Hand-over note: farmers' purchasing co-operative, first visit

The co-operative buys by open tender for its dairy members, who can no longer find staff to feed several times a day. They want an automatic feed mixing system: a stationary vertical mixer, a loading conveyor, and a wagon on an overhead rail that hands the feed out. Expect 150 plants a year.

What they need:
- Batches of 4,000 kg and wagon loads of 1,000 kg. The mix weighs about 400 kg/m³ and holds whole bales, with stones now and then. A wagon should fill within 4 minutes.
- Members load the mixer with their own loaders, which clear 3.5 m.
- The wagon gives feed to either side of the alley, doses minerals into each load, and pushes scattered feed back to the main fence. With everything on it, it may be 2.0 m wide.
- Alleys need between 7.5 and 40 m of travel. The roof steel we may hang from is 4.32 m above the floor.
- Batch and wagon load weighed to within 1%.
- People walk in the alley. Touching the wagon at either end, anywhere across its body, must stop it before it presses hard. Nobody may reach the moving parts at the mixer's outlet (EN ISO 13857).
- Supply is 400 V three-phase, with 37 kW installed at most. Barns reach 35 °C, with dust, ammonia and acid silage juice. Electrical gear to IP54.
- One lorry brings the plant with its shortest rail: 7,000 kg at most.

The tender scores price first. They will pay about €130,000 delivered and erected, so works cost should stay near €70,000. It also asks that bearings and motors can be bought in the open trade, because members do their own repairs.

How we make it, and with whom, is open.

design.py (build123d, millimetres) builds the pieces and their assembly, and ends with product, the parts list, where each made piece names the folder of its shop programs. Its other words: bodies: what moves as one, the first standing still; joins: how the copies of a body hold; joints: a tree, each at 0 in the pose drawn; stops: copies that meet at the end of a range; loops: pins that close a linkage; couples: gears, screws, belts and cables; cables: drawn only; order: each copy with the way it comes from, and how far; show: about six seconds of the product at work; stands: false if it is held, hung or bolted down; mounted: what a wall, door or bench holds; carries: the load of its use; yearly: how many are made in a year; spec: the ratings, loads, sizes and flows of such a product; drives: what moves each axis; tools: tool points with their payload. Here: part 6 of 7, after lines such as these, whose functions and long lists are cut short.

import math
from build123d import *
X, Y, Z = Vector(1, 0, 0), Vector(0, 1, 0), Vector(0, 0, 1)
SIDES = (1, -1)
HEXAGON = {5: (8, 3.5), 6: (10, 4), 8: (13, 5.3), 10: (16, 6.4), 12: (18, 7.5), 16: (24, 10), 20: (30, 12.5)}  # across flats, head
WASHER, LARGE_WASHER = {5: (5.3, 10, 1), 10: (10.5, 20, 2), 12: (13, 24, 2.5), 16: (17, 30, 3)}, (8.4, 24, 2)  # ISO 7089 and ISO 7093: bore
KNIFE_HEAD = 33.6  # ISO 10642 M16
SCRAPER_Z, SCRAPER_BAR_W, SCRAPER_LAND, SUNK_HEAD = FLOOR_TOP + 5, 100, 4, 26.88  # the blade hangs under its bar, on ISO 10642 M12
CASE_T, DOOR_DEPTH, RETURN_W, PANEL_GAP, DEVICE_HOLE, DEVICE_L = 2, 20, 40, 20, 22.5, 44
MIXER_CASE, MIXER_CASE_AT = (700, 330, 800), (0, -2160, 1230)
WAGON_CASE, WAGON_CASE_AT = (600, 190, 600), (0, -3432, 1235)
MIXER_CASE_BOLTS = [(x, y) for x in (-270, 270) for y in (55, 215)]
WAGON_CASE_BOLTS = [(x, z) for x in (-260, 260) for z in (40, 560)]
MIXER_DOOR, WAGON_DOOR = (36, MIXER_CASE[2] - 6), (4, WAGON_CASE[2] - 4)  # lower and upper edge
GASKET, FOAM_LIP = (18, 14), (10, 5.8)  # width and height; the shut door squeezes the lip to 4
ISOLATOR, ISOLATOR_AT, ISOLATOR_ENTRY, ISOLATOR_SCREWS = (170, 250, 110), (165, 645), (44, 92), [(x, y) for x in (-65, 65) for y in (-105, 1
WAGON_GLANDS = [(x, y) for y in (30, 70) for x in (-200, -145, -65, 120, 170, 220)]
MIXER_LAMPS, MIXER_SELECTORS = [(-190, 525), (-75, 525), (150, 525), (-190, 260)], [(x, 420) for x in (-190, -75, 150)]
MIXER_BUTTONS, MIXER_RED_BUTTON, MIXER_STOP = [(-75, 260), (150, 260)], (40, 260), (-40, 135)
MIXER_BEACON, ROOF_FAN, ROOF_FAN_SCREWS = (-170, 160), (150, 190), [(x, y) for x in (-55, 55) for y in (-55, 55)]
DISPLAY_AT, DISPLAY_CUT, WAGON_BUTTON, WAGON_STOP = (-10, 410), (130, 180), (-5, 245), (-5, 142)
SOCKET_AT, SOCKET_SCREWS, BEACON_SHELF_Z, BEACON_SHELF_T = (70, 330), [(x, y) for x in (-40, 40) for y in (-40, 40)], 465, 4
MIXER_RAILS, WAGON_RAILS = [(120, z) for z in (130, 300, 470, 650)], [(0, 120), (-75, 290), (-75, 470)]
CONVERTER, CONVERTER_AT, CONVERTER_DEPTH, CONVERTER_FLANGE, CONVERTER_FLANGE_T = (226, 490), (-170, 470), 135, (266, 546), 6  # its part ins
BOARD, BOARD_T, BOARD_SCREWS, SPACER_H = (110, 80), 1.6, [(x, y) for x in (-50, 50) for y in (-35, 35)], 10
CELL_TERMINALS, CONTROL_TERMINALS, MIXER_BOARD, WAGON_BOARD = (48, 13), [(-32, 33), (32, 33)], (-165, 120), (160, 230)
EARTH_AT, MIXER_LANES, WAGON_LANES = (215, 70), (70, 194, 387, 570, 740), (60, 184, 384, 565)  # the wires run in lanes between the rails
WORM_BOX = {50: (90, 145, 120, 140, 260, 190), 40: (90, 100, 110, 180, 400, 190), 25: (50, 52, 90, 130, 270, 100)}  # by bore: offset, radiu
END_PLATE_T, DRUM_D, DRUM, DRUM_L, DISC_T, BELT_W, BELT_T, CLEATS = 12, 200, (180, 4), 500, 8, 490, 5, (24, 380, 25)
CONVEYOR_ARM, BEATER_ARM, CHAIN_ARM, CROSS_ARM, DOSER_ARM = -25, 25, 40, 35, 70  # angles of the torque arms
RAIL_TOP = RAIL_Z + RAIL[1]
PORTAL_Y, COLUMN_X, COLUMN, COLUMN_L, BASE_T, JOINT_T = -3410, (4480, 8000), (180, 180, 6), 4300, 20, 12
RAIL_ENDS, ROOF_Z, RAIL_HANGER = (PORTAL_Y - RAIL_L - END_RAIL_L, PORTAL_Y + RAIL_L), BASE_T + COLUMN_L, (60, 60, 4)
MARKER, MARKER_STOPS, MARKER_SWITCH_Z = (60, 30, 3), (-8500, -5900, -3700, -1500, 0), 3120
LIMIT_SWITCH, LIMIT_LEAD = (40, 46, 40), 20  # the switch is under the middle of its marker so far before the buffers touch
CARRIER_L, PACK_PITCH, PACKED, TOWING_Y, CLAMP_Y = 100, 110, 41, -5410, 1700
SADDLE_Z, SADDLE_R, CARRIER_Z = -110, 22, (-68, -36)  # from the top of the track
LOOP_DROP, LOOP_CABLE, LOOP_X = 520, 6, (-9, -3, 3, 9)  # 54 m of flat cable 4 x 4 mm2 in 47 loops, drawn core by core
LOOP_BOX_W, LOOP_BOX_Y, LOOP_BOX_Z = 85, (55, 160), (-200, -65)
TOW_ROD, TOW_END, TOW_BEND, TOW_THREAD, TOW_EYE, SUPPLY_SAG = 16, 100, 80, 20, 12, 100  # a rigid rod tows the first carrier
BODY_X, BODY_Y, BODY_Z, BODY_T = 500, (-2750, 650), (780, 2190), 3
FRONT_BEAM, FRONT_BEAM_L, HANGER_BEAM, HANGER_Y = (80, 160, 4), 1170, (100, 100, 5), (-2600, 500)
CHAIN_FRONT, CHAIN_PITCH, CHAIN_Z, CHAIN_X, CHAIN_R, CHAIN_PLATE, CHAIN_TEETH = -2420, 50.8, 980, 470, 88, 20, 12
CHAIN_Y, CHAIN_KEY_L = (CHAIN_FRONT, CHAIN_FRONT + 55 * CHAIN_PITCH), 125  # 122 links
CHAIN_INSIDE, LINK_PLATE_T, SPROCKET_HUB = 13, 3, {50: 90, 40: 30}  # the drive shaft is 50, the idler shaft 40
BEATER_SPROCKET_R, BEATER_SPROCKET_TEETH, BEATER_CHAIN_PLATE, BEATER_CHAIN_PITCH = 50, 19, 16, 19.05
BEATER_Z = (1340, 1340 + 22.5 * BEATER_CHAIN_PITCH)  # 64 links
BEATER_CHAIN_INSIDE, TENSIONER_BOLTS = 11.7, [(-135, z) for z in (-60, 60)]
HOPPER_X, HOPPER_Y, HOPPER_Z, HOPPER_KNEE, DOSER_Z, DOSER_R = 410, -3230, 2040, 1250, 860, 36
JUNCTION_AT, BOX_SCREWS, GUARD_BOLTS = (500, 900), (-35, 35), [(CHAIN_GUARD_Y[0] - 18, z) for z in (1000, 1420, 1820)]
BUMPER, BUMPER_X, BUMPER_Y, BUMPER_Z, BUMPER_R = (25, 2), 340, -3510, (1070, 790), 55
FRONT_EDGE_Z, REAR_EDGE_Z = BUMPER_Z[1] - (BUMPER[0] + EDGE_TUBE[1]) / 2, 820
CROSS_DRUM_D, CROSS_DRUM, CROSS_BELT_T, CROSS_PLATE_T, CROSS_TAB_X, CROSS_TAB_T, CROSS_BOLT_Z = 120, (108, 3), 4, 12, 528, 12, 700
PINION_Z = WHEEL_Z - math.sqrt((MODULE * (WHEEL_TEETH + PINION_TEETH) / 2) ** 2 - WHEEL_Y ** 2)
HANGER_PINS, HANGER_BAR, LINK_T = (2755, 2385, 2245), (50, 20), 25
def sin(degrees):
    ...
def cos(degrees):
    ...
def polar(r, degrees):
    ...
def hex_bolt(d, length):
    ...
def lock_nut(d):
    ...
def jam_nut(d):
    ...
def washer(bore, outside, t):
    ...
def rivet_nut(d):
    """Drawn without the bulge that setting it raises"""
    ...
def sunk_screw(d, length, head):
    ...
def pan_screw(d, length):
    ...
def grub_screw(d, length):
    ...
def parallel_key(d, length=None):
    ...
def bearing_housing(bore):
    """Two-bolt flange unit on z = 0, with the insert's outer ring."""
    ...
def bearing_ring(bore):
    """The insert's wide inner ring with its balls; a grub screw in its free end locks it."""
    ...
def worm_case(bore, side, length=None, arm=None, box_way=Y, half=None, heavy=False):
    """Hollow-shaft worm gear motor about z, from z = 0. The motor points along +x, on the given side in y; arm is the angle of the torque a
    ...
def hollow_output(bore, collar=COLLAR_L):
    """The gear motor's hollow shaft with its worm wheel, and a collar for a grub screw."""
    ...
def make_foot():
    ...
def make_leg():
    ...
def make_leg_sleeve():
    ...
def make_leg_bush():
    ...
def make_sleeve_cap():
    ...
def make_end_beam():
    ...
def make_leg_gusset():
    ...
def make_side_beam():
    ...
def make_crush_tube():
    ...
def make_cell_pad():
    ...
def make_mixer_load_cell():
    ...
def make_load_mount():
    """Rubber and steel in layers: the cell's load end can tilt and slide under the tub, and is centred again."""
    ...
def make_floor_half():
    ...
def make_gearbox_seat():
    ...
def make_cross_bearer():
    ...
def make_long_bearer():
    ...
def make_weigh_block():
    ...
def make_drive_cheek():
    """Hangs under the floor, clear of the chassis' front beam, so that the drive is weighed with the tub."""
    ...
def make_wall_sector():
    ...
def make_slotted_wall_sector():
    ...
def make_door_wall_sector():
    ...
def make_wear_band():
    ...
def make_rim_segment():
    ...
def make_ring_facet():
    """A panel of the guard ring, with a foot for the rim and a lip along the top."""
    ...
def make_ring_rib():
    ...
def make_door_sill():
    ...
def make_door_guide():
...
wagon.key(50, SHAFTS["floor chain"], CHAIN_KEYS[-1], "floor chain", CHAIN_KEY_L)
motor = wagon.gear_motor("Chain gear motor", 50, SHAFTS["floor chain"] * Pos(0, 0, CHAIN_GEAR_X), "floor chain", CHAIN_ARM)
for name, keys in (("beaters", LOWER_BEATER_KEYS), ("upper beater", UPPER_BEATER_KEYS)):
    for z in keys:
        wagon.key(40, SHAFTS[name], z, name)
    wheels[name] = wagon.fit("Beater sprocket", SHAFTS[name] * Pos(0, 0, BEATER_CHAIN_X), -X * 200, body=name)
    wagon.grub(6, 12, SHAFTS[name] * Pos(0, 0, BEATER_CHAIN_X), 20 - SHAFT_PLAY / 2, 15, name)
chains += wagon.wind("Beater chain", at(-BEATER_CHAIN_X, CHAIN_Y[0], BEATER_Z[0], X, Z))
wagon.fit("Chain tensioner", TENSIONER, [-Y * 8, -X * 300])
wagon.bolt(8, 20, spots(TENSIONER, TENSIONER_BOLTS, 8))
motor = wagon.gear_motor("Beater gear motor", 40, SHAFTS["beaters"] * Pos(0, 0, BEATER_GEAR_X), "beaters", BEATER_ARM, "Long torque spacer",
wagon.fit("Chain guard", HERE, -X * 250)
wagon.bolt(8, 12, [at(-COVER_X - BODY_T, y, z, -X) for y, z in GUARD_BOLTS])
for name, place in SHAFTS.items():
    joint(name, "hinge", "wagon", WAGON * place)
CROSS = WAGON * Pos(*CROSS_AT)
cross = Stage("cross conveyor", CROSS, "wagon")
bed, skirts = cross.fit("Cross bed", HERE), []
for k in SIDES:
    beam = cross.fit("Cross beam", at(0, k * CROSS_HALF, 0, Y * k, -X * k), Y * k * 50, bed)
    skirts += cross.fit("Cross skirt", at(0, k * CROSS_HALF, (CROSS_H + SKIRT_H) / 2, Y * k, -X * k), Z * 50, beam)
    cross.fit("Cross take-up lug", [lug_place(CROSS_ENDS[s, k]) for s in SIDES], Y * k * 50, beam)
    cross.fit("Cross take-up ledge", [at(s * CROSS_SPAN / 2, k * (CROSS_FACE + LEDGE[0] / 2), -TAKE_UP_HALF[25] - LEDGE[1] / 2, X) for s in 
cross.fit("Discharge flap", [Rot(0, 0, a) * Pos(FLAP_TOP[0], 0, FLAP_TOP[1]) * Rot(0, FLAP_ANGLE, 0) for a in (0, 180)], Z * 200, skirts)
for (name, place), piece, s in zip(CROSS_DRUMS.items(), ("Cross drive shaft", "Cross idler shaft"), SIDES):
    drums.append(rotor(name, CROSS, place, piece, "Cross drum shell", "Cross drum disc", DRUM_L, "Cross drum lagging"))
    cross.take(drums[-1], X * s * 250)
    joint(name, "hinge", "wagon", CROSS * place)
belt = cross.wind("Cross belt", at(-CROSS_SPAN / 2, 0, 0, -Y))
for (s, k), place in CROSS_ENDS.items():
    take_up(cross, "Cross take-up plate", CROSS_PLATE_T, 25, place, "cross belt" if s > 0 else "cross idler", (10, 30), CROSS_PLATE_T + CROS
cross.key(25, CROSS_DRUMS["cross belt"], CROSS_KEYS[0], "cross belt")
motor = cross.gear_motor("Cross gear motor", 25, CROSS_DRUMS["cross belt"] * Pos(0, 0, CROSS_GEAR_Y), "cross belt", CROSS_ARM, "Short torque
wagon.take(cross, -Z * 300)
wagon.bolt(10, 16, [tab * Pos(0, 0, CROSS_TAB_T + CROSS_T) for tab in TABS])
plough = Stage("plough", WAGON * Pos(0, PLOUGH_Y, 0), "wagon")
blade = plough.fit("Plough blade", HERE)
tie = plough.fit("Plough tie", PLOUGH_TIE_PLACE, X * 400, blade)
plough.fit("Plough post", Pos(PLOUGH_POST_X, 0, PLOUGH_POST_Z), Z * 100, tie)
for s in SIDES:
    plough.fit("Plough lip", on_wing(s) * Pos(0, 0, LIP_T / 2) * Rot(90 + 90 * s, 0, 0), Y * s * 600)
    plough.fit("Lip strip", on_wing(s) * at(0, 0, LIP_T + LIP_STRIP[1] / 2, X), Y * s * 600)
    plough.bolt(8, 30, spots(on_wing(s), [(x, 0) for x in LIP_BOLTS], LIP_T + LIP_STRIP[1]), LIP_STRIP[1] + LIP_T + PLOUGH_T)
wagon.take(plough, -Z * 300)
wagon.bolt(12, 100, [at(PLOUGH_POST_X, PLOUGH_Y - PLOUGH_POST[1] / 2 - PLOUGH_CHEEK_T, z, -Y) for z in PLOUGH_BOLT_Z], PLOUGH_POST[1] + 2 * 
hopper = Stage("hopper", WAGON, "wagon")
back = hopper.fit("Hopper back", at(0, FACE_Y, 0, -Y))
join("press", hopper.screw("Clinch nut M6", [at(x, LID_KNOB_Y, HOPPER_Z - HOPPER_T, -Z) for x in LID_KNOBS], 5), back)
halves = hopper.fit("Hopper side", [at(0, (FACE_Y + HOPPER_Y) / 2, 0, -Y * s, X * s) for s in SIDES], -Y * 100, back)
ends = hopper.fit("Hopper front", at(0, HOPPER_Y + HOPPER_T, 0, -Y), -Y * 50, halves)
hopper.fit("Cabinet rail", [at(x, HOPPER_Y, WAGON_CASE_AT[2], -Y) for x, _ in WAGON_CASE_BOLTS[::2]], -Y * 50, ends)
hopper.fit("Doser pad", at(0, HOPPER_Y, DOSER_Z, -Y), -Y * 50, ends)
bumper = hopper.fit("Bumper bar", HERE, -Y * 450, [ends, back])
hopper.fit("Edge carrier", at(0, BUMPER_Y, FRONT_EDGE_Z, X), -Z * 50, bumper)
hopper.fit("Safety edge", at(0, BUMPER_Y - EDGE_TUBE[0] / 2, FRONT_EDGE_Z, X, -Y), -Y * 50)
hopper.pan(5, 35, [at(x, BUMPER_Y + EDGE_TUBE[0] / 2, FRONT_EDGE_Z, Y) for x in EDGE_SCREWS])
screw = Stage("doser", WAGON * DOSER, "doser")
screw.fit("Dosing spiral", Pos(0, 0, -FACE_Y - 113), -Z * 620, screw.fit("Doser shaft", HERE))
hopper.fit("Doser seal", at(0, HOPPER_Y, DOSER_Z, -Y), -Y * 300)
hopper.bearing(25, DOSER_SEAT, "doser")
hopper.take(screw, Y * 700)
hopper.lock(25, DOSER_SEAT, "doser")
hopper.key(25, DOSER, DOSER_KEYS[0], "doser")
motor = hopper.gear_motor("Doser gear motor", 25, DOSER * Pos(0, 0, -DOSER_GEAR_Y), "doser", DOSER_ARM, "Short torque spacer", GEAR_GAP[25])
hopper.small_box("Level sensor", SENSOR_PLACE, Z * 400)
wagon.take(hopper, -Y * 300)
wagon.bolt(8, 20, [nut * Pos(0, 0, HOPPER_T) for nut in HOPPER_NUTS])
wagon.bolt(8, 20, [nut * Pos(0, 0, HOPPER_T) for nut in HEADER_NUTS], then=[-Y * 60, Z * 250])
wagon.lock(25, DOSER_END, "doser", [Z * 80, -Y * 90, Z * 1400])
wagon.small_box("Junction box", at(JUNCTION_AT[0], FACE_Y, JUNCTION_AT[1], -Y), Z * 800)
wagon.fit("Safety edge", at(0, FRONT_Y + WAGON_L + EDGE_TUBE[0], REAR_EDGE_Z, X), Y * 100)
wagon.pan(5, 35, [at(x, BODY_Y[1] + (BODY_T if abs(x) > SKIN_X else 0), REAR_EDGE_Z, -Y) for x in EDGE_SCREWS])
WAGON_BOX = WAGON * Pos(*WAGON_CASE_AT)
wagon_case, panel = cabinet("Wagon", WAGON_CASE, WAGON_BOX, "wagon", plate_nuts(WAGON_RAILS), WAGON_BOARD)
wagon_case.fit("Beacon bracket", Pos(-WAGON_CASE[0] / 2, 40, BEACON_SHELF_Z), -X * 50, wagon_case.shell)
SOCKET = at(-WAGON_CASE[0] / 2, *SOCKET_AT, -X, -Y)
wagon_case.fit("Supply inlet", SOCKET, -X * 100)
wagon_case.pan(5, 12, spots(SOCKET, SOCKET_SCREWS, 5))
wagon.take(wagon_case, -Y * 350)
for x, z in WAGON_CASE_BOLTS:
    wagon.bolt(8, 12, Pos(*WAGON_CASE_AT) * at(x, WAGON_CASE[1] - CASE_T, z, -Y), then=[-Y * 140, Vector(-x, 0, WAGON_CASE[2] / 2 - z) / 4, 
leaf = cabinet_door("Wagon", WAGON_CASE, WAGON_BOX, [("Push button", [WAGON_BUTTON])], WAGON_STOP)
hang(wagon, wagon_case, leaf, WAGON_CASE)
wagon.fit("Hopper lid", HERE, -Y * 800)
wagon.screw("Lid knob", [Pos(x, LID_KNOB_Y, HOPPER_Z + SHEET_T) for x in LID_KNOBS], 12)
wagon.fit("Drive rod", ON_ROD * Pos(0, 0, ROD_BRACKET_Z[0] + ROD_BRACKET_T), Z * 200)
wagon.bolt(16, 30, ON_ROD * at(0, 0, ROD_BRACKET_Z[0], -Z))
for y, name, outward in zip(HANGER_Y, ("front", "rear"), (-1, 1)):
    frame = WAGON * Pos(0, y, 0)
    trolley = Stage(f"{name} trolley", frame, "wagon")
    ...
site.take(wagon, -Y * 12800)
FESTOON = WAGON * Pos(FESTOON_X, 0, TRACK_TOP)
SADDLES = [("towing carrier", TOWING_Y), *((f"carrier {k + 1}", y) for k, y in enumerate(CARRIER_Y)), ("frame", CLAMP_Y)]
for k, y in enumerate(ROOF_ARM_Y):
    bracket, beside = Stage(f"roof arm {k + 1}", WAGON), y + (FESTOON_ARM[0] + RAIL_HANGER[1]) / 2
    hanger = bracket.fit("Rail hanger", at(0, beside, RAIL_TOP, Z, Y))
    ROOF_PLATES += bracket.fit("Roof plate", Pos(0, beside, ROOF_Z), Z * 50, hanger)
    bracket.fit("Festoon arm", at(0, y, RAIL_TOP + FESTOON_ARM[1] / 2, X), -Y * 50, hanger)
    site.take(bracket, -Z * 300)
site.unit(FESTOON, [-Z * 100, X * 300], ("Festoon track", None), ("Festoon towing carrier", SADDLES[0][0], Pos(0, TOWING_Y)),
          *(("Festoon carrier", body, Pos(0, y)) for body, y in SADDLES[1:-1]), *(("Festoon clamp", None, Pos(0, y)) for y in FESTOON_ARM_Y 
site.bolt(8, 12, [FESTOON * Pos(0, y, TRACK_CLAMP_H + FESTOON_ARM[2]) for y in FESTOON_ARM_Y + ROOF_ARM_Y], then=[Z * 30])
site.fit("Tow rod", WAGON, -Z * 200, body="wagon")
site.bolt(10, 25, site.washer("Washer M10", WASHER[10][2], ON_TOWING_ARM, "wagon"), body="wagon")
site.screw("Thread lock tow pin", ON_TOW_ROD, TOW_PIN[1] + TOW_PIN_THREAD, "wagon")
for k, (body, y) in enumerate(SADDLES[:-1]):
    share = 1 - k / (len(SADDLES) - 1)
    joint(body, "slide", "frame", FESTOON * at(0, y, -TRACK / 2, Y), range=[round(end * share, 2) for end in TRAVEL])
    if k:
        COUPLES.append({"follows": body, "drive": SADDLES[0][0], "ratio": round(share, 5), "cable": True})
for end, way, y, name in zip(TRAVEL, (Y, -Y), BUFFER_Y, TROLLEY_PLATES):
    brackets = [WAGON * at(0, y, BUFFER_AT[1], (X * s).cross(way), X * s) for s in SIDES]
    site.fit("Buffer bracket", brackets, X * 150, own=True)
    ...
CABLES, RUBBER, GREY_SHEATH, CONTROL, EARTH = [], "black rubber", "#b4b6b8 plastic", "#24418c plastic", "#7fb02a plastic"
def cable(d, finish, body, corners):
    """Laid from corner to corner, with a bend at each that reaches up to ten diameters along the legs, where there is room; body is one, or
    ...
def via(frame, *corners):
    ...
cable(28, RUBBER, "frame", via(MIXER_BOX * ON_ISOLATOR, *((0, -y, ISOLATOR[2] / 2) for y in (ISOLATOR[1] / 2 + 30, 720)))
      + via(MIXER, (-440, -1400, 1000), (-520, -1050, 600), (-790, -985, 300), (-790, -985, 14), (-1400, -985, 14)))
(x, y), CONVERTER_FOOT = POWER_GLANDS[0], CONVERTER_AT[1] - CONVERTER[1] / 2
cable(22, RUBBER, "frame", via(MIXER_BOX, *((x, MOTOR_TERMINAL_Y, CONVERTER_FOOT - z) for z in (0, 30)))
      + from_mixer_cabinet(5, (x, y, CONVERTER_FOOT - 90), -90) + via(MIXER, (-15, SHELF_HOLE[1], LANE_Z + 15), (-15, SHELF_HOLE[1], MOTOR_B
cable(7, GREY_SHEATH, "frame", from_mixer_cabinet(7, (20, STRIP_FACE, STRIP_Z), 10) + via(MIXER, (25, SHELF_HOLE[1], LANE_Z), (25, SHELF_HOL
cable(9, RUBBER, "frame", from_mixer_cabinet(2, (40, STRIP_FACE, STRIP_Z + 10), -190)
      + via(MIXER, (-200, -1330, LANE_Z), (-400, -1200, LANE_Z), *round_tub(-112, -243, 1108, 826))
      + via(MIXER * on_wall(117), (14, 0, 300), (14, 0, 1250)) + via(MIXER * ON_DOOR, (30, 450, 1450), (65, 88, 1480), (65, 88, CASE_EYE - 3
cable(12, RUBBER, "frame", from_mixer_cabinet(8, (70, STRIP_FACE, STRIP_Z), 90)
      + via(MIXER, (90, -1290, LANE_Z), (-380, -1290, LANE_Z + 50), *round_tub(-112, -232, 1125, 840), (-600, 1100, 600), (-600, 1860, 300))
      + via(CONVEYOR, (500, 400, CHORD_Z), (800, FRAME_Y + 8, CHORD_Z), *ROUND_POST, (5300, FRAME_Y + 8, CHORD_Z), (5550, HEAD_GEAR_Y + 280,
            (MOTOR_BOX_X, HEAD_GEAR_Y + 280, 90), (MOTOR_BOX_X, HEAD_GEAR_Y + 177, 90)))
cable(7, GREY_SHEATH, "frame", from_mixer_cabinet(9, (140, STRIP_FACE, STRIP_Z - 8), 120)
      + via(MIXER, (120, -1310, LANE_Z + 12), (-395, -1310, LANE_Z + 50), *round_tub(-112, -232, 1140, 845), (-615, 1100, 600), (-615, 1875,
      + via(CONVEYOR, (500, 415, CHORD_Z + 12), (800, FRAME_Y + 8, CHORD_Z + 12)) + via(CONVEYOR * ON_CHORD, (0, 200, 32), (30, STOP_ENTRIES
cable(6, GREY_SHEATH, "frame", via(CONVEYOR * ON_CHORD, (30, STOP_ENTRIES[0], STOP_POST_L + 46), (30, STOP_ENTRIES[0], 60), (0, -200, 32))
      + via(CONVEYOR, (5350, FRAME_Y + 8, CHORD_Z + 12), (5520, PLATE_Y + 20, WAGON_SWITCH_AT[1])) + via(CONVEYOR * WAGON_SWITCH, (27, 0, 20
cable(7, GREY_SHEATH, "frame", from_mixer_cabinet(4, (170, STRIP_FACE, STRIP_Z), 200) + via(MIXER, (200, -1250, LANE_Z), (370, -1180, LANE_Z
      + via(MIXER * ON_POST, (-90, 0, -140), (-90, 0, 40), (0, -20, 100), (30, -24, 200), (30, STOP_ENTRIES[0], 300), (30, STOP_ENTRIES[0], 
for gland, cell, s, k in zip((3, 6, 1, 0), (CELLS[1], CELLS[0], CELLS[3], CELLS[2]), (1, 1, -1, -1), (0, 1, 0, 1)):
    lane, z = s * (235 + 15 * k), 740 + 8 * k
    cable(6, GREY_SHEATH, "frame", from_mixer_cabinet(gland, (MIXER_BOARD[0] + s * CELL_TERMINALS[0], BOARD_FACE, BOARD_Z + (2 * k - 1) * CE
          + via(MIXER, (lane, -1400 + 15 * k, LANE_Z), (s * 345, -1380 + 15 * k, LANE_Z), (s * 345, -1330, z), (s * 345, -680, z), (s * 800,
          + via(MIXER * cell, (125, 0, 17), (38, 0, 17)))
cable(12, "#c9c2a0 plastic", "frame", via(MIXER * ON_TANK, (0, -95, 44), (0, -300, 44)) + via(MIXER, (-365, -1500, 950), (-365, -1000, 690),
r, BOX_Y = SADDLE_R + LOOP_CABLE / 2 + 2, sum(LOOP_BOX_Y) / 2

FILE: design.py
for x in LOOP_X:
    through = [[SADDLES[0][0], point(FESTOON, x, TOWING_Y - LOOP_BOX_Y[0], SADDLE_Z - r), [0, 1, 0]], [SADDLES[0][0], point(FESTOON, x, TOWING_Y - r, SADDLE_Z), [0, 0, 1]]]
    for (body, y), (next_body, after) in zip(SADDLES, SADDLES[1:]):
        middle, lean = (y + after) / 2, math.degrees(math.asin(((after - y) / 2 - 2 * r) / LOOP_DROP))
        (dy, dz), foot = polar(r, lean), SADDLE_Z - (LOOP_DROP - r) * cos(lean)
        down, up = ([0, round(sin(lean), 5), round(s * cos(lean), 5)] for s in (-1, 1))
        through += [[on_body, point(FESTOON, x, along, z), way] for on_body, along, z, way in (
            (body, y, SADDLE_Z + r, [0, 1, 0]), (body, y + dy, SADDLE_Z + dz, down), (body, middle - dy, foot - dz, down), (body, middle, foot - r, [0, 1, 0]),
            (next_body, middle + dy, foot - dz, up), (next_body, after - dy, SADDLE_Z + dz, up))]
    through += [["frame", point(FESTOON, x, CLAMP_Y + dy, SADDLE_Z + dz), way] for dy, dz, way in ((0, r, [0, 1, 0]), (r, 0, [0, 0, -1]), (LOOP_BOX_Y[0], -r, [0, 1, 0]))]
    CABLES.append({"d": LOOP_CABLE, "finish": RUBBER, "through": through})
# Its feed, down the far hanger from the barn's roof
cable(13, RUBBER, "frame", via(FESTOON, *((x, CLAMP_Y + BOX_Y, SADDLE_Z) for x in (-LOOP_BOX_W / 2, -200)))
      + via(WAGON * Pos(0, RAIL_ENDS[1] - 45), (120, 0, RAIL_TOP + 60), (37, 0, RAIL_TOP + 250), (37, 0, ROOF_Z - JOINT_T)))


def sagging(start, end, sag):
    """The corners between two points of what hangs free, in the building's frame."""
    start, end = Vector(start), Vector(end)
    return [start + (end - start) * f - Z * 4 * sag * f * (1 - f) for f in (0.1, 0.3, 0.5, 0.7, 0.9)]


def from_wagon_cabinet(gland, drop, board=False):
    """From the terminals or the weighing board, down through a gland, to the foot of its loop."""
    (x, y), panel_y = WAGON_GLANDS[gland], WAGON_CASE[1] - PANEL_GAP
    z = WAGON_BOARD[1] - CELL_TERMINALS[1] if board else WAGON_RAILS[0][1] - 8 + y / 5
    start = (WAGON_BOARD[0] + math.copysign(CELL_TERMINALS[0], x - 200), panel_y - SPACER_H - BOARD_T, z) if board else (0.52 * x, panel_y - MODULES["Terminal strip"][2], z)
    return via(WAGON_BOX, start, (x, y, z), (x, y, -drop))


def up_the_corner(gland, k, board=False):
    """Up the hopper's right side and on to the header, k-th in the bundle."""
    x, y = HOPPER_X + 15, GUSSET_Y - 18 - 16 * k
    return from_wagon_cabinet(gland, 110 + 14 * k, board) + via(WAGON, (430, -3320 + 12 * k, 1150 - 10 * k), (x, y - 170, 1330), (x, y, 2090), (365 + 14 * k, FACE_Y - 45, 2210))


def on_travel_motor(y, out, aside=0):
    """A point so far from the motor's axis toward its terminal box, which points down to the left."""
    return (aside - out) * cos(45), y - 228, PINION_Z - WORM_BOX[25][0] - (aside + out) * sin(45)


(FRONT_HANGER, REAR_HANGER), CELL_Z, RIM_LANE = HANGER_Y, sum(HANGER_PINS[1:]) / 2, BODY_Z[1] + 8
# Supply, from the inlet up to the trolley, and beside the tow rod to the festoon
TO_TROLLEY = (via(WAGON_BOX * SOCKET, (0, -145, 59), (0, -230, 66), (-40, -230, 180), (-40, 200, 180))
              + via(WAGON, (-430, -3200, 1900), (-430, -2940, 2090), (-390, FACE_Y - 45, 2210), (-290, -2795, RIM_LANE), (50, -2795, RIM_LANE), (50, -2790, 2740), (130, -2790, 2860)))
TO_FESTOON = via(FESTOON, *((-30, TOWING_Y - BOX_Y, LOOP_BOX_Z[0] - z) for z in (260, 0)))
cable(13, RUBBER, ["wagon"] * (len(TO_TROLLEY) + 3) + [SADDLES[0][0]] * 4, TO_TROLLEY + sagging(TO_TROLLEY[-1], TO_FESTOON[0], SUPPLY_SAG) + TO_FESTOON)
# Travel motors, the marker and end limit switches by way of the front motor, and the hanger cells
cable(10, GREY_SHEATH, "wagon", up_the_corner(10, 0) + via(WAGON, (280, -2818, RIM_LANE), (-30, -2818, RIM_LANE), (-85, FRONT_HANGER - 228, 2500),
                                                           on_travel_motor(FRONT_HANGER, 135), on_travel_motor(FRONT_HANGER, 97)))
for s, outlet, round_motor in zip(SIDES, (-27, -LIMIT_SWITCH[0] / 2), ([(78, -228, 2900), (70, -228, 2790)], [])):
    under_striker = [(s * 110, y, z) for y, z in ((outlet, MARKER_SWITCH_Z), (-125, MARKER_SWITCH_Z), (-125, 3020), (-190, 2970))]
    cable(6, RUBBER, "wagon", via(WAGON * Pos(0, FRONT_HANGER), *under_striker, *round_motor, on_travel_motor(0, 80, s * 95), on_travel_motor(0, 80, s * 40.3)))
cable(10, RUBBER, "wagon", up_the_corner(9, 1) + via(WAGON, (390, -2760, RIM_LANE), (525, -2560, RIM_LANE), (525, REAR_HANGER - 130, RIM_LANE), (-50, REAR_HANGER - 130, RIM_LANE),
                                                     (-50, REAR_HANGER - 50, 2400), (-50, REAR_HANGER - 50, 2690), on_travel_motor(REAR_HANGER, 150), on_travel_motor(REAR_HANGER, 97)))
cable(6, GREY_SHEATH, "wagon", up_the_corner(5, 2, True) + via(WAGON, (340, -2760, RIM_LANE + 12), (140, FRONT_HANGER, RIM_LANE), (90, FRONT_HANGER, CELL_Z), (LINK_T / 2 + 9, FRONT_HANGER, CELL_Z)))
cable(6, GREY_SHEATH, "wagon", up_the_corner(4, 3, True) + via(WAGON, (408, -2770, RIM_LANE), (545, -2570, RIM_LANE), (545, REAR_HANGER, RIM_LANE), (140, REAR_HANGER, RIM_LANE),
                                                               (90, REAR_HANGER, CELL_Z), (LINK_T / 2 + 9, REAR_HANGER, CELL_Z)))
# Cross belt, doser, floor chain and beaters
cable(10, GREY_SHEATH, "wagon", from_wagon_cabinet(3, 190) + via(WAGON, (380, -3300, 1050), (430, -2960, 800)) + via(CROSS, (532, -565, 50), (532, -CROSS_GEAR_Y - 142, 50)))
cable(10, RUBBER, "wagon", from_wagon_cabinet(8, 100) + via(WAGON, (-20, -3470, 1150), (230, -3440, 1160), (230, DOSER_GEAR_Y - 55, 1000), (147, DOSER_GEAR_Y - 55, 1000)))
cable(10, RUBBER, "wagon", from_wagon_cabinet(2, 130) + via(WAGON, (60, -3480, 1130), (320, -3460, 1150), (590, -2900, 1190))
      + via(WAGON * Pos(CHAIN_GEAR_X + WORM_BOX[50][2] / 2 + 10, CHAIN_FRONT), (0, -150, 1190), (0, 259, 1190), (0, 259, 1042)))
cable(10, GREY_SHEATH, "wagon", from_wagon_cabinet(6, 130) + via(WAGON, (-450, -3320, 1110), (-780, -2720, 1400))
      + via(WAGON * Pos(-BEATER_GEAR_X, CHAIN_FRONT, 1430), (-240, 100), (-240, 252), (-177, 252)))
# Level sensor, safety edges and beacon
cable(6, GREY_SHEATH, "wagon", from_wagon_cabinet(7, 160) + via(WAGON * SENSOR_PLACE, (0, 0, 90), (0, 0, 40)))
cable(6, GREY_SHEATH, "wagon", from_wagon_cabinet(1, 100) + via(WAGON, (-300, -3400, 1110), (-315, BUMPER_Y - 20, 1020), (-315, BUMPER_Y - 20, FRONT_EDGE_Z + 18)))
cable(6, GREY_SHEATH, "wagon", from_wagon_cabinet(11, 150) + via(WAGON, (430, -3300, 1130), (JUNCTION_AT[0], FACE_Y - 35, 1090), (JUNCTION_AT[0], FACE_Y - 35, JUNCTION_AT[1] + 113)))
cable(6, GREY_SHEATH, "wagon", via(WAGON, (JUNCTION_AT[0] + 28, FACE_Y - 35, 960), (600, FACE_Y - 35, 960), (600, -2700, 800), (562, -1900, 800), (570, 500, 800), (570, 700, 750), (570, 700, REAR_EDGE_Z - 17)))
cable(6, RUBBER, "wagon", from_wagon_cabinet(0, 150) + via(WAGON_BOX, (-420, -10, -140), (-420, 10, 380), (-342, 40, 410), (-342, 40, BEACON_SHELF_Z - 10)))


class Wiring:
    """The leads inside a cabinet, in its mounting plate's frame: along the lanes, and up a trunk from lane to lane."""

    def __init__(self, box, case, lanes, trunk):
        self.box, self.case, self.lanes, self.trunk, self.count = box, case, lanes, trunk, 0
        self.door_z = case[1] - PANEL_GAP + DOOR_DEPTH

    def end(self, name, side, k=0, shift=0):
        """A terminal at the top (1) or foot (-1) of the k-th such unit, and its lane."""
        x, z, row = self.box.gear[name][k]
        return [(x + shift, z + side * MODULES[name][1] / 2), (x + shift, self.lanes[row + (side > 0)])]

    def lead(self, d, start, end=(), then=(), finish=CONTROL, depth=None, bodies=()):
        """From one terminal to another, or on through further corners, of which the last ride on bodies."""
        self.count += 1
        way = [*start, *end[::-1]]
        if end and start[-1][1] != end[-1][1]:
            way[len(start):len(start)] = [(self.trunk, start[-1][1]), (self.trunk, end[-1][1])]
        elif end and abs(start[0][0] - end[0][0]) < 6.5 * d:
            way = [start[0], end[0]]
        corners = [*((x, z, depth or 10 + 7 * self.count % 20) for x, z in way), *then]
        cable(d, finish, [self.box.body] * (len(corners) - len(bodies)) + list(bodies), via(self.box.panel, *corners))

    def phases(self, start, end=(), inlet=None):
        """Three leads of 25 mm2; inlet is the middle of the sleeve that they come in by."""
        for k, finish in enumerate(("#5b3a1e plastic", "black plastic", "#85888c plastic")):
            then = [(x, inlet[1], inlet[2] + 10 * (k - 1)) for x in (inlet[0] + 90 + 10 * k, inlet[0])] if inlet else ()
            self.lead(9, start, end, then, finish, 10 * (k + 1))

    def board(self, origin, start, by):
        """24 V to the weighing board, and its signal back."""
        for x, z in shifted(CONTROL_TERMINALS, origin):
            self.lead(4, start, then=[*by, (x, z, 45), (x, z, SPACER_H + BOARD_T)])

    def door(self, start, devices):
        """A loom with a loop at the hinge, and on from each device (x, z, how far it stands in) to the next."""
        name, hinge, (x, z, deep) = f"{self.box.name} door", self.case[0] / 2 - 60, devices[0]
        level = self.door_z - 58
        self.lead(4, start, then=[(self.trunk, start[-1][1], 20), (hinge, z + 20, level - 25), (hinge, z - 85, level - 15), (hinge - 50, z - 85, level),
                                  (hinge - 50, z, level), (x, z, level), (x, z, self.door_z - deep)], bodies=[name] * 4)
        for (x, z, deep), (x2, z2, deep2) in zip(devices, devices[1:]):
            cable(4, CONTROL, name, via(self.box.panel, (x - 4, z, self.door_z - deep), (x - 4, z, level), (x2 + 4, z2, level), (x2 + 4, z2, self.door_z - deep2)))

    def earth(self, bond, d=5):
        """From the terminals to the plate's earth stud, and from there to the door's stud and to a bolt into the machine's frame."""
        x, z = self.end("Terminal strip", -1, shift=60)[0]
        self.lead(d, [(x, z), (x, EARTH_AT[1])], then=[(*EARTH_AT, 10)], finish=EARTH, depth=28)
        (x, z), out = door_earth(self.case[0]), [(*EARTH_AT, 10), (*EARTH_AT, 45)]
        door = [(x + 25, z + 130, self.door_z - 130), (x + 10, z + 110, self.door_z - 60), (x, z, self.door_z - 50), (x, z, self.door_z - 12)]
        cable(5, EARTH, [self.box.body] * 4 + [f"{self.box.name} door"] * 2, via(self.box.panel, *out, *door))
        cable(d, EARTH, self.box.body, via(self.box.panel, *out, *bond))


# Inside the mixer's cabinet
wires = Wiring(mixer_case, MIXER_CASE, MIXER_LANES, 300)
end, converter_x = wires.end, CONVERTER_AT[0] + CONVERTER[0] / 2
inlet = (-MIXER_CASE[0] / 2 - 30, ISOLATOR_AT[1] + ISOLATOR_ENTRY[1], MIXER_CASE[1] - PANEL_GAP - ISOLATOR_AT[0])
wires.phases(end("Main switch", 1), inlet=inlet)
wires.phases(end("Main switch", -1, shift=-20), end("Contactor", 1))
wires.phases(end("Contactor", -1, shift=-10), end("Contactor", -1, 1, 10))
wires.phases(end("Contactor", 1, 1), [(converter_x, MIXER_LANES[3])])
for a, b in ((end("Main switch", -1, shift=20), end("Circuit breaker", -1)), (end("Circuit breaker", 1), end("Power supply", 1)),
             (end("Contactor", 1, 1, 15), end("Circuit breaker", -1, 1)), (end("Circuit breaker", 1, 1), end("Small converter", 1)),
             (end("Small converter", -1), end("Terminal strip", 1, shift=80)), (end("Door driver", -1), end("Terminal strip", 1, shift=30)),
             (end("Circuit breaker", 1, shift=15), end("Power supply", 1, 1)), (end("Power supply", -1, 1), end("Door driver", 1, shift=-10))):
    wires.lead(5, a, b, finish=RUBBER)
for a, b in ((end("Power supply", -1), end("Controller", 1, shift=30)), (end("Power supply", -1, shift=-15), end("Safety relay", 1)),
             (end("Safety relay", 1, shift=-5), end("Door driver", 1, shift=5)), (end("Safety relay", 1), end("Contactor", -1, 0, 15)),
             (end("Safety relay", 1), end("Contactor", -1, 1, -10)), (end("Safety relay", -1), end("Terminal strip", 1)),
             (end("Controller", -1), end("Terminal strip", 1, shift=-60)), (end("Controller", -1, shift=30), end("Door driver", -1, shift=-10)),
             (end("Controller", 1, shift=15), end("Small converter", 1, shift=-15)), (end("Controller", 1, shift=-30), [(converter_x, MIXER_LANES[2])]),
             (end("Safety relay", -1, shift=-5), [(converter_x - 40, z) for z in (CONVERTER_FOOT, MIXER_LANES[1])]), (end("Safety relay", 1, shift=5), end("Small converter", 1, shift=15))):
    wires.lead(4, a, b)
wires.board(MIXER_BOARD, end("Controller", -1, shift=-30), [(-35, 170, 45)])
for (x, y), z in ((MIXER_BEACON, -14), ((ROOF_FAN[0] - 53, ROOF_FAN[1]), 20)):
    out = MIXER_CASE[1] - PANEL_GAP - y
    wires.lead(4, end("Controller", 1, shift=-15), then=[(-35, MIXER_LANES[2], 40), (-35, 755, 60), (x + 6, 755, out), (x + 6, MIXER_CASE[2] + z, out), *[(x, MIXER_CASE[2] + z + 14, out)] * (z > 0)])
wires.door(end("Controller", 1), [(*spot, DEVICE_L) for spot in (*MIXER_LAMPS[2::-1], *MIXER_SELECTORS, MIXER_BUTTONS[1], MIXER_RED_BUTTON, MIXER_BUTTONS[0], MIXER_LAMPS[3])])
wires.door(end("Safety relay", -1, shift=5), [(*MIXER_STOP, DEVICE_L - 2)])
x, y = MIXER_CASE_BOLTS[-1]
bonds = [[(s * x, z, MIXER_CASE[1] - PANEL_GAP - y) for z in (50, CASE_T + HEXAGON[8][1])] for s in SIDES]
wires.earth(bonds[0], 8)
cable(8, EARTH, "frame", via(mixer_case.panel, *((side, inlet[1] - 11, inlet[2]) for side in (inlet[0], -305)), (-305, 90, bonds[1][0][2]), *bonds[1]))

# Inside the wagon's cabinet
wires = Wiring(wagon_case, WAGON_CASE, WAGON_LANES, 90)
end, inlet = wires.end, WAGON_CASE[1] - PANEL_GAP - SOCKET_AT[0]
wires.lead(8, end("Circuit breaker", 1), then=[(-262, WAGON_LANES[3], 30), (-262, SOCKET_AT[1], inlet), (-WAGON_CASE[0] / 2 - 35, SOCKET_AT[1], inlet)], finish=RUBBER)
for a, b in ((end("Circuit breaker", -1), end("Contactor", -1, shift=-10)), (end("Circuit breaker", -1, shift=15), end("Power supply", -1)),
             *((end("Contactor", 1), end("Small converter", 1, k)) for k in range(5)),
             *((end("Small converter", -1, k), end("Terminal strip", 1, shift=40 * k - 105)) for k in range(5))):
    wires.lead(5, a, b, finish=RUBBER)
for a, b in ((end("Power supply", 1, shift=15), end("Controller", 1)), (end("Power supply", 1), end("Safety relay", 1)), (end("Safety relay", -1), end("Contactor", -1, shift=10)),
             (end("Safety relay", -1, shift=5), end("Terminal strip", 1, shift=10)), (end("Controller", -1, shift=20), end("Terminal strip", 1, shift=25)),
             (end("Small converter", -1, shift=15), end("Safety relay", 1, shift=5)), (end("Safety relay", 1, shift=-5), end("Terminal strip", 1, shift=-85)),
             *((end("Safety relay", -1, shift=-8), end("Small converter", 1, k, -15)) for k in range(5)),
             *((end("Controller", -1), end("Small converter", 1, k, 15)) for k in range(5))):
    wires.lead(4, a, b)
wires.board(WAGON_BOARD, end("Controller", -1, shift=30), [(125, WAGON_LANES[2], 45)])
wires.door(end("Controller", 1, shift=25), [(DISPLAY_AT[0] + 55, DISPLAY_AT[1] - 30, 34), (*WAGON_BUTTON, DEVICE_L)])
wires.door(end("Safety relay", -1, shift=-5), [(*WAGON_STOP, DEVICE_L - 2)])
wires.earth([(*WAGON_CASE_BOLTS[2], 30), (*WAGON_CASE_BOLTS[2], CASE_T + HEXAGON[8][1] - PANEL_GAP)])

def copies(name, piece):
    return [place * piece for place in PLACES[name]]


def made(folder, material, finish, **words):
    return {"folder": folder, "material": material, "finish": finish, **words}


def bought(name, finish, grams, **words):
    return {"bought": name, "finish": finish, "grams": grams, **words}


STANDARDS = {"Bolt": "ISO4017", "Thread lock bolt": "ISO4017", "Jam nut": "ISO4032", "Lock nut": "ISO7040", "Thread lock screw": "ISO7045",
             "Thread lock grub screw": "ISO4026"}
FASTENERS = {name: {"bought": f"{norm} {name.split()[-1]}"} for name in PLACES for kind, norm in STANDARDS.items() if name.startswith(f"{kind} M")}

if __name__ == "__main__":
    assembly = Compound(children=[
        *copies("End beam", make_end_beam()),  # End beam
        *copies("Leg sleeve", make_leg_sleeve()),  # Leg sleeve
        *copies("Sleeve cap", make_sleeve_cap()),  # Sleeve cap
        *copies("Leg gusset", make_leg_gusset()),  # Leg gusset
        *copies("Foot", make_foot()),  # Foot
        *copies("Leg", make_leg()),  # Leg
        *copies("Leg bush", make_leg_bush()),  # Leg bush
        *copies("Bolt M16x140", hex_bolt(16, 140)),  # Bolt M16x140
        *copies("Lock nut M16", lock_nut(16)),  # Lock nut M16
        *copies("Side beam", make_side_beam()),  # Side beam
        *copies("Crush tube", make_crush_tube()),  # Crush tube
        *copies("Cell pad", make_cell_pad()),  # Cell pad
        *copies("Bolt M12x120", hex_bolt(12, 120)),  # Bolt M12x120
        *copies("Lock nut M12", lock_nut(12)),  # Lock nut M12
        *copies("Mixer load cell", make_mixer_load_cell()),  # Mixer load cell
        *copies("Load mount", make_load_mount()),  # Load mount
        *copies("Thread lock bolt M16x50", hex_bolt(16, 50)),  # Thread lock bolt M16x50
        *copies("Floor half", make_floor_half()),  # Floor half
        *copies("Gearbox seat", make_gearbox_seat()),  # Gearbox seat
        *copies("Cross bearer", make_cross_bearer()),  # Cross bearer
        *copies("Long bearer", make_long_bearer()),  # Long bearer
        *copies("Weigh block", make_weigh_block()),  # Weigh block
        *copies("Door sill", make_door_sill()),  # Door sill
        *copies("Lower ladder stay", make_lower_ladder_stay()),  # Lower ladder stay
        *copies("Wall sector", make_wall_sector()),  # Wall sector
        *copies("Door wall sector", make_door_wall_sector()),  # Door wall sector
        *copies("Slotted wall sector", make_slotted_wall_sector()),  # Slotted wall sector
        *copies("Wear band", make_wear_band()),  # Wear band
        *copies("Rim segment", make_rim_segment()),  # Rim segment
        *copies("Drive cheek", make_drive_cheek()),  # Drive cheek
        *copies("Shelf", make_shelf()),  # Shelf
        *copies("Cabinet stand", make_cabinet_stand()),  # Cabinet stand
        *copies("Stand plug", make_stand_plug()),  # Stand plug
        *copies("Cabinet deck", make_cabinet_deck()),  # Cabinet deck
        *copies("Upper ladder stay", make_upper_ladder_stay()),  # Upper ladder stay
        *copies("Door guide", make_door_guide()),  # Door guide
        *copies("Door jamb", make_door_jamb()),  # Door jamb
        *copies("Actuator lug", make_actuator_lug()),  # Actuator lug
        *copies("Counter-knife cheek", make_counter_knife_cheek()),  # Counter-knife cheek
        *copies("Planetary gearbox case", make_planetary_gearbox_case()),  # Planetary gearbox case
        *copies("Planetary gearbox output", make_planetary_gearbox_output()),  # Planetary gearbox output
        *copies("Planetary gearbox input", make_planetary_gearbox_input()),  # Planetary gearbox input
        *copies("Thread lock bolt M20x45", hex_bolt(20, 45)),  # Thread lock bolt M20x45
        *copies("Thread lock bolt M16x55", hex_bolt(16, 55)),  # Thread lock bolt M16x55
        *copies("Drive shaft", make_drive_shaft()),  # Drive shaft
        *copies("Shaft coupling", make_shaft_coupling()),  # Shaft coupling
        *copies("Shear bolt coupling", make_shear_bolt_coupling()),  # Shear bolt coupling
        *copies("Thread lock grub screw M10x20", grub_screw(10, 20)),  # Thread lock grub screw M10x20
        *copies("Shaft guard", make_shaft_guard()),  # Shaft guard
        *copies("Clinch nut M5", clinch_nut(5)),  # Clinch nut M5
        *copies("Thread lock screw M5x16", pan_screw(5, 16)),  # Thread lock screw M5x16
        *copies("Drive bulkhead", make_drive_bulkhead()),  # Drive bulkhead
        *copies("Thread lock bolt M10x20", hex_bolt(10, 20)),  # Thread lock bolt M10x20
        *copies("Reducer tray", make_reducer_tray()),  # Reducer tray
        *copies("Reducer case", make_reducer_case()),  # Reducer case
        *copies("Reducer input", make_reducer_input()),  # Reducer input
        *copies("Reducer output", make_reducer_output()),  # Reducer output
        *copies("Auger motor stator", make_auger_motor_stator()),  # Auger motor stator
        *copies("Auger motor rotor", make_auger_motor_rotor()),  # Auger motor rotor
        *copies("Bolt M16x60", hex_bolt(16, 60)),  # Bolt M16x60
        *copies("Bolt M16x55", hex_bolt(16, 55)),  # Bolt M16x55
        *copies("Oil tank", make_oil_tank()),  # Oil tank
        *copies("Bolt M8x20", hex_bolt(8, 20)),  # Bolt M8x20
        *copies("Lock nut M8", lock_nut(8)),  # Lock nut M8
        *copies("Lower core", make_lower_core()),  # Lower core
        *copies("Core flange", make_core_flange()),  # Core flange
        *copies("Upper core", make_upper_core()),  # Upper core
        *copies("Cap ring", make_cap_ring()),  # Cap ring
        *copies("Scraper bar", make_scraper_bar()),  # Scraper bar
        *copies("Flight 1", make_flight_1()),  # Flight 1
        *copies("Flight 2", make_flight_2()),  # Flight 2
        *copies("Flight 3", make_flight_3()),  # Flight 3
        *copies("Flight 4", make_flight_4()),  # Flight 4
        *copies("Flight 5", make_flight_5()),  # Flight 5
        *copies("Scraper", make_scraper()),  # Scraper
        *copies("Scraper screw", sunk_screw(12, 25, SUNK_HEAD)),  # Scraper screw
        *copies("Auger knife", make_auger_knife()),  # Auger knife
        *copies("Knife screw", sunk_screw(16, 45, KNIFE_HEAD)),  # Knife screw
        *copies("Thread lock bolt M20x60", hex_bolt(20, 60)),  # Thread lock bolt M20x60
        *copies("Core cap", make_core_cap()),  # Core cap
        *copies("Thread lock bolt M12x20", hex_bolt(12, 20)),  # Thread lock bolt M12x20
        *copies("Door", make_door()),  # Door
        *copies("Door rib", make_door_rib()),  # Door rib
        *copies("Sill lip", make_sill_lip()),  # Sill lip
        *copies("Sill strip", make_sill_strip()),  # Sill strip
        *copies("Thread lock bolt M8x16", hex_bolt(8, 16)),  # Thread lock bolt M8x16
        *copies("Door slide", make_door_slide()),  # Door slide
        *copies("Bolt M8x50", hex_bolt(8, 50)),  # Bolt M8x50
        *copies("Large washer M8", washer(*LARGE_WASHER)),  # Large washer M8
        *copies("Door actuator case", make_door_actuator_case()),  # Door actuator case
        *copies("Door actuator rod", make_door_actuator_rod()),  # Door actuator rod
        *copies("Actuator bush", make_actuator_bush()),  # Actuator bush
        *copies("Bolt M16x65", hex_bolt(16, 65)),  # Bolt M16x65
        *copies("Counter-knife", make_counter_knife()),  # Counter-knife
        *copies("Counter-knife bush", make_counter_knife_bush()),  # Counter-knife bush
        *copies("Bolt M16x50", hex_bolt(16, 50)),  # Bolt M16x50
        *copies("Index bolt housing", make_index_bolt_housing()),  # Index bolt housing
        *copies("Index bolt", make_index_bolt()),  # Index bolt
        *copies("Thread lock bolt M8x12", hex_bolt(8, 12)),  # Thread lock bolt M8x12
        *copies("Ring facet", make_ring_facet()),  # Ring facet
        *copies("Ring rib", make_ring_rib()),  # Ring rib
        *copies("Ladder hoop", make_ladder_hoop()),  # Ladder hoop
        *copies("Rung", make_rung()),  # Rung
        *copies("Drilled rung", make_drilled_rung()),  # Drilled rung
        *copies("Bolt M8x45", hex_bolt(8, 45)),  # Bolt M8x45
        *copies("Stop post", make_stop_post()),  # Stop post
        *copies("Rivet nut M4", rivet_nut(4)),  # Rivet nut M4
        *copies("Stop button box", make_stop_button_box()),  # Stop button box
        *copies("Thread lock screw M4x10", pan_screw(4, 10)),  # Thread lock screw M4x10
        *copies("Stop button", panel_device([(0, 36), (14, 35), (20, 29), (20, 22), (12, 20), (14, 0)])),  # Stop button
        *copies("Mixer cabinet shell", make_mixer_cabinet_shell()),  # Mixer cabinet shell
        *copies("Mixer mounting plate", make_mixer_mounting_plate()),  # Mixer mounting plate
        *copies("Board standoff", make_board_standoff()),  # Board standoff
        *copies("Earth stud", make_earth_stud()),  # Earth stud
        *copies("Mixer cabinet floor", make_mixer_cabinet_floor()),  # Mixer cabinet floor
        *copies("Mixer cabinet roof", make_mixer_cabinet_roof()),  # Mixer cabinet roof
        *copies("Cabinet side panel", make_cabinet_side_panel()),  # Cabinet side panel
        *copies("Vented side panel", make_vented_side_panel()),  # Vented side panel
        *copies("Inlet filter", make_inlet_filter()),  # Inlet filter
        *copies("Isolator", make_isolator()),  # Isolator
        *copies("Isolator handle", make_isolator_handle()),  # Isolator handle
        *copies("Beacon base", make_beacon_base()),  # Beacon base
        *copies("Beacon lens", make_beacon_lens()),  # Beacon lens
        *copies("Panel nut", ring_nut(22)),  # Panel nut
        *copies("Roof fan", make_roof_fan()),  # Roof fan
        *copies("Cable gland M20", cable_gland(20)),  # Cable gland M20
        *copies("Gland nut M20", ring_nut(20)),  # Gland nut M20
        *copies("Cable gland M32", cable_gland(32)),  # Cable gland M32
        *copies("Gland nut M32", ring_nut(32)),  # Gland nut M32
        *copies("DIN rail", make_din_rail()),  # DIN rail
        *copies("Thread lock screw M5x10", pan_screw(5, 10)),  # Thread lock screw M5x10
        *copies("Terminal strip", module("Terminal strip")),  # Terminal strip
        *copies("Controller", module("Controller")),  # Controller
        *copies("Safety relay", module("Safety relay")),  # Safety relay
        *copies("Door driver", module("Door driver")),  # Door driver
        *copies("Small converter", module("Small converter")),  # Small converter
        *copies("Contactor", module("Contactor")),  # Contactor
        *copies("Power supply", module("Power supply")),  # Power supply
        *copies("Main switch", module("Main switch")),  # Main switch
        *copies("Circuit breaker", module("Circuit breaker")),  # Circuit breaker
        *copies("Lock nut M5", lock_nut(5)),  # Lock nut M5
        *copies("Weighing board", make_weighing_board()),  # Weighing board
        *copies("Thread lock screw M3x6", pan_screw(3, 6)),  # Thread lock screw M3x6
        *copies("Auger converter", make_auger_converter()),  # Auger converter
        *copies("Converter gasket", make_converter_gasket()),  # Converter gasket
        *copies("Mixer cabinet door", make_mixer_cabinet_door()),  # Mixer cabinet door
        *copies("Mixer gasket foot", door_gasket(MIXER_CASE[0], *MIXER_DOOR, GASKET)),  # Mixer gasket foot
        *copies("Mixer gasket lip", door_gasket(MIXER_CASE[0], *MIXER_DOOR, FOAM_LIP, GASKET[1])),  # Mixer gasket lip
        *copies("Pilot lamp", panel_device([(0, 16), (8, 15), (13, 9), (15, 0)])),  # Pilot lamp
        *copies("Selector switch", make_selector_switch()),  # Selector switch
        *copies("Push button", panel_device(BUTTON_HEAD)),  # Push button
        *copies("Red push button", panel_device(BUTTON_HEAD)),  # Red push button
        *copies("Stop collar", make_stop_collar()),  # Stop collar
        *copies("Latch housing", make_latch_housing()),  # Latch housing
        *copies("Latch spindle", make_latch_spindle()),  # Latch spindle
        *copies("Latch tongue", make_latch_tongue()),  # Latch tongue
        *copies("Hinge pin half", make_hinge_pin_half()),  # Hinge pin half
        *copies("Hinge socket half", make_hinge_socket_half()),  # Hinge socket half
        *copies("Chord", make_chord()),  # Chord
        *copies("Chord lug", make_chord_lug()),  # Chord lug
        *copies("Upright", make_upright()),  # Upright
        *copies("Side panel", make_side_panel()),  # Side panel
        *copies("Tail plate", make_tail_plate()),  # Tail plate
        *copies("Take-up lug", make_take_up_lug()),  # Take-up lug
        *copies("Take-up ledge", make_take_up_ledge()),  # Take-up ledge
        *copies("Head plate", make_head_plate()),  # Head plate
        *copies("Strut stub", make_strut_stub()),  # Strut stub
        *copies("Trough guard", make_trough_guard()),  # Trough guard
        *copies("Near hood wall", make_near_hood_wall()),  # Near hood wall
        *copies("Scraper tie", make_scraper_tie()),  # Scraper tie
        *copies("Frame tie", make_frame_tie()),  # Frame tie
        *copies("Slider bed", make_slider_bed()),  # Slider bed
        *copies("Far hood wall", make_far_hood_wall()),  # Far hood wall
        *copies("Hood back", make_hood_back()),  # Hood back
        *copies("Hood chute", make_hood_chute()),  # Hood chute
        *copies("Hood cheek", make_hood_cheek()),  # Hood cheek
        *copies("Hood cowl", make_hood_cowl()),  # Hood cowl
        *copies("Hood lid", make_hood_lid()),  # Hood lid
        *copies("Outlet guard", make_outlet_guard()),  # Outlet guard
        *copies("Chute flap", make_chute_flap()),  # Chute flap
        *copies("Flap strip", make_flap_strip()),  # Flap strip
        *copies("Tail guard", make_tail_guard()),  # Tail guard
        *copies("Near post", make_near_post()),  # Near post
        *copies("Near brace", make_near_brace()),  # Near brace
        *copies("Far post", make_far_post()),  # Far post
        *copies("Far brace", make_far_brace()),  # Far brace
        *copies("Strut foot", make_strut_foot()),  # Strut foot
        *copies("Post tie", make_post_tie()),  # Post tie
        *copies("Belt scraper", make_belt_scraper()),  # Belt scraper
        *copies("Thread lock bolt M8x20", hex_bolt(8, 20)),  # Thread lock bolt M8x20
        *copies("Wagon switch", small_box(54, 46, 40)),  # Wagon switch
        *copies("Thread lock screw M4x8", pan_screw(4, 8)),  # Thread lock screw M4x8
        *copies("Head shaft", make_head_shaft()),  # Head shaft
        *copies("Drum disc", make_drum_disc()),  # Drum disc
        *copies("Drum shell", make_drum_shell()),  # Drum shell
        *copies("Drum lagging", lagging(DRUM_D, DRUM)),  # Drum lagging
        *copies("Tail shaft", make_tail_shaft()),  # Tail shaft
        *copies("Conveyor belt", make_conveyor_belt()),  # Conveyor belt
        *copies("Flange bearing 208 housing", bearing_housing(40)),  # Flange bearing 208 housing
        *copies("Flange bearing 208 ring", bearing_ring(40)),  # Flange bearing 208 ring
        *copies("Flange bearing 210 housing", bearing_housing(50)),  # Flange bearing 210 housing
        *copies("Flange bearing 210 ring", bearing_ring(50)),  # Flange bearing 210 ring
        *copies("Thread lock bolt M16x30", hex_bolt(16, 30)),  # Thread lock bolt M16x30
        *copies("Thread lock bolt M12x30", hex_bolt(12, 30)),  # Thread lock bolt M12x30
        *copies("Thread lock grub screw M6x8", grub_screw(6, 8)),  # Thread lock grub screw M6x8
        *copies("Take-up plate", make_take_up_plate()),  # Take-up plate
        *copies("Washer M12", washer(*WASHER[12])),  # Washer M12
        *copies("Washer M16", washer(*WASHER[16])),  # Washer M16
        *copies("Bolt M10x80", hex_bolt(10, 80)),  # Bolt M10x80
        *copies("Jam nut M10", jam_nut(10)),  # Jam nut M10
        *copies("Key 12x8x56", parallel_key(40)),  # Key 12x8x56
        *copies("Key 18x11x100", parallel_key(60)),  # Key 18x11x100
        *copies("Conveyor gear motor", worm_case(40, 1, arm=CONVEYOR_ARM, heavy=True)),  # Conveyor gear motor
        *copies("Conveyor gear motor output", hollow_output(40)),  # Conveyor gear motor output
        *copies("Thread lock bolt M16x35", hex_bolt(16, 35)),  # Thread lock bolt M16x35
        *copies("Torque post", make_torque_post()),  # Torque post
        *copies("Column plate", make_column_plate()),  # Column plate
        *copies("Column", make_column()),  # Column
        *copies("Crossbeam web", make_crossbeam_web()),  # Crossbeam web
        *copies("Crossbeam stiffener", make_crossbeam_stiffener()),  # Crossbeam stiffener
        *copies("Drilled crossbeam flange", make_drilled_crossbeam_flange()),  # Drilled crossbeam flange
        *copies("Crossbeam flange", make_crossbeam_flange()),  # Crossbeam flange
        *copies("Joint plate", make_joint_plate()),  # Joint plate
        *copies("Bolt M16x230", hex_bolt(16, 230)),  # Bolt M16x230
        *copies("Rail web", make_rail_web()),  # Rail web
        *copies("End rail web", make_end_rail_web()),  # End rail web
        *copies("End rail flange", make_end_rail_flange()),  # End rail flange
        *copies("Fishplate", make_fishplate()),  # Fishplate
        *copies("Tapped fishplate", make_tapped_fishplate()),  # Tapped fishplate
        *copies("Thread lock fishplate screw", sunk_screw(12, 30, SUNK_HEAD)),  # Thread lock fishplate screw
        *copies("Rail flange", make_rail_flange()),  # Rail flange
        *copies("Drilled rail flange", make_drilled_rail_flange()),  # Drilled rail flange
        *copies("Rail hanger", make_rail_hanger()),  # Rail hanger
        *copies("Roof plate", make_roof_plate()),  # Roof plate
        *copies("Festoon arm", make_festoon_arm()),  # Festoon arm
        *copies("Rail marker", make_rail_marker()),  # Rail marker
        *copies("Bolt M12x35", hex_bolt(12, 35)),  # Bolt M12x35
        *copies("Festoon track", make_festoon_track()),  # Festoon track
        *copies("Festoon clamp", make_festoon_clamp()),  # Festoon clamp
        *copies("Festoon towing carrier", make_festoon_towing_carrier()),  # Festoon towing carrier
        *copies("Festoon carrier", make_festoon_carrier()),  # Festoon carrier
        *copies("Tow rod", make_tow_rod()),  # Tow rod
        *copies("Thread lock tow pin", make_tow_pin()),  # Thread lock tow pin
        *copies("Wagon bed", make_wagon_bed()),  # Wagon bed
        *copies("Bed tie", make_bed_tie()),  # Bed tie
        *copies("Wear rail", make_wear_rail()),  # Wear rail
        *copies("Wagon side", make_wagon_side()),  # Wagon side
        *copies("Rear apron", make_rear_apron()),  # Rear apron
        *copies("Apron flap", make_apron_flap()),  # Apron flap
        *copies("Belly pan", make_belly_pan()),  # Belly pan
        *copies("Wagon front wall", make_wagon_front_wall()),  # Wagon front wall
        *copies("Wagon rear wall", make_wagon_rear_wall()),  # Wagon rear wall
        *copies("Wagon sill", make_wagon_sill()),  # Wagon sill
        *copies("Top rail", make_top_rail()),  # Top rail
        *copies("Wagon rib", make_wagon_rib()),  # Wagon rib
        *copies("Cross rail", make_cross_rail()),  # Cross rail
        *copies("Front beam", make_front_beam()),  # Front beam
        *copies("Front header", make_front_header()),  # Front header
        *copies("Front post", make_front_post()),  # Front post
        *copies("Corner panel", make_corner_panel()),  # Corner panel
        *copies("Corner cheek", make_corner_cheek()),  # Corner cheek
        *copies("Corner gusset", make_corner_gusset()),  # Corner gusset
        *copies("Rivet nut M8", rivet_nut(8)),  # Rivet nut M8
        *copies("Doser tube", make_doser_tube()),  # Doser tube
        *copies("Doser bracket", make_doser_bracket()),  # Doser bracket
        *copies("Hanger beam", make_hanger_beam()),  # Hanger beam
        *copies("Hanger lug", make_hanger_lug()),  # Hanger lug
        *copies("Rod post", make_rod_post()),  # Rod post
        *copies("Rod bracket", make_rod_bracket()),  # Rod bracket
        *copies("Plough cheek", make_plough_cheek()),  # Plough cheek
        *copies("Conveyor tab", make_conveyor_tab()),  # Conveyor tab
        *copies("Marker bracket", make_marker_bracket()),  # Marker bracket
        *copies("Marker rod", make_marker_rod()),  # Marker rod
        *copies("Chain drive shaft", make_chain_drive_shaft()),  # Chain drive shaft
        *copies("Floor sprocket", floor_sprocket(40)),  # Floor sprocket
        *copies("Floor drive sprocket", floor_sprocket(50)),  # Floor drive sprocket
        *copies("Thread lock grub screw M6x12", grub_screw(6, 12)),  # Thread lock grub screw M6x12
        *copies("Chain idler shaft", make_chain_idler_shaft()),  # Chain idler shaft
        *copies("Lower beater shaft", make_lower_beater_shaft()),  # Lower beater shaft
        *copies("Beater disc", make_beater_disc()),  # Beater disc
        *copies("Beater tube", make_beater_tube()),  # Beater tube
        *copies("Beater star", make_beater_star()),  # Beater star
        *copies("Upper beater shaft", make_upper_beater_shaft()),  # Upper beater shaft
        *copies("Bearing cover", make_bearing_cover()),  # Bearing cover
        *copies("Cover rib", make_cover_rib()),  # Cover rib
        *copies("Cover stiffener", make_cover_stiffener()),  # Cover stiffener
        *copies("Chain case", make_chain_case()),  # Chain case
        *copies("Bolt M10x30", hex_bolt(10, 30)),  # Bolt M10x30
        *copies("Lock nut M10", lock_nut(10)),  # Lock nut M10
        *copies("Floor chain", chain(CHAIN_Y[1] - CHAIN_Y[0], CHAIN_R, CHAIN_PLATE, CHAIN_INSIDE, CHAIN_PITCH)),  # Floor chain
        *copies("Slat", make_slat()),  # Slat
        *copies("Key 14x9x90", parallel_key(50)),  # Key 14x9x90
        *copies("Key 14x9x125", parallel_key(50, CHAIN_KEY_L)),  # Key 14x9x125
        *copies("Chain gear motor", make_chain_gear_motor()),  # Chain gear motor
        *copies("Chain gear motor output", hollow_output(50)),  # Chain gear motor output
        *copies("Beater sprocket", sprocket(BEATER_SPROCKET_TEETH, BEATER_SPROCKET_R, BEATER_SPROCKET_R + 13, 10, 9, 21)),  # Beater sprocket
        *copies("Beater chain", chain(BEATER_Z[1] - BEATER_Z[0], BEATER_SPROCKET_R, BEATER_CHAIN_PLATE, BEATER_CHAIN_INSIDE, BEATER_CHAIN_PITCH)),  # Beater chain
        *copies("Chain tensioner", make_chain_tensioner()),  # Chain tensioner
        *copies("Beater gear motor", worm_case(40, -1, 360, BEATER_ARM)),  # Beater gear motor
        *copies("Beater gear motor output", hollow_output(40)),  # Beater gear motor output
        *copies("Long torque spacer", make_long_torque_spacer()),  # Long torque spacer
        *copies("Thread lock bolt M10x110", hex_bolt(10, 110)),  # Thread lock bolt M10x110
        *copies("Chain guard", make_chain_guard()),  # Chain guard
        *copies("Cross bed", make_cross_bed()),  # Cross bed
        *copies("Cross beam", make_cross_beam()),  # Cross beam
        *copies("Cross skirt", make_cross_skirt()),  # Cross skirt
        *copies("Cross take-up lug", make_cross_take_up_lug()),  # Cross take-up lug
        *copies("Cross take-up ledge", make_cross_take_up_ledge()),  # Cross take-up ledge
        *copies("Discharge flap", make_discharge_flap()),  # Discharge flap
        *copies("Cross drive shaft", make_cross_drive_shaft()),  # Cross drive shaft
        *copies("Cross drum disc", make_cross_drum_disc()),  # Cross drum disc
        *copies("Cross drum shell", make_cross_drum_shell()),  # Cross drum shell
        *copies("Cross drum lagging", lagging(CROSS_DRUM_D, CROSS_DRUM)),  # Cross drum lagging
        *copies("Cross idler shaft", make_cross_idler_shaft()),  # Cross idler shaft
        *copies("Cross belt", make_cross_belt()),  # Cross belt
        *copies("Cross take-up plate", make_cross_take_up_plate()),  # Cross take-up plate
        *copies("Washer M10", washer(*WASHER[10])),  # Washer M10
        *copies("Flange bearing 205 housing", bearing_housing(25)),  # Flange bearing 205 housing
        *copies("Flange bearing 205 ring", bearing_ring(25)),  # Flange bearing 205 ring
        *copies("Thread lock bolt M10x25", hex_bolt(10, 25)),  # Thread lock bolt M10x25
        *copies("Key 8x7x40", parallel_key(25)),  # Key 8x7x40
        *copies("Cross gear motor", worm_case(25, -1, arm=CROSS_ARM)),  # Cross gear motor
        *copies("Cross gear motor output", hollow_output(25)),  # Cross gear motor output
        *copies("Short torque spacer", make_short_torque_spacer()),  # Short torque spacer
        *copies("Thread lock bolt M10x70", hex_bolt(10, 70)),  # Thread lock bolt M10x70
        *copies("Thread lock bolt M10x16", hex_bolt(10, 16)),  # Thread lock bolt M10x16
        *copies("Plough blade", make_plough_blade()),  # Plough blade
        *copies("Plough tie", make_plough_tie()),  # Plough tie
        *copies("Plough post", make_plough_post()),  # Plough post
        *copies("Plough lip", make_plough_lip()),  # Plough lip
        *copies("Lip strip", make_lip_strip()),  # Lip strip
        *copies("Bolt M8x30", hex_bolt(8, 30)),  # Bolt M8x30
        *copies("Bolt M12x100", hex_bolt(12, 100)),  # Bolt M12x100
        *copies("Hopper back", make_hopper_back()),  # Hopper back
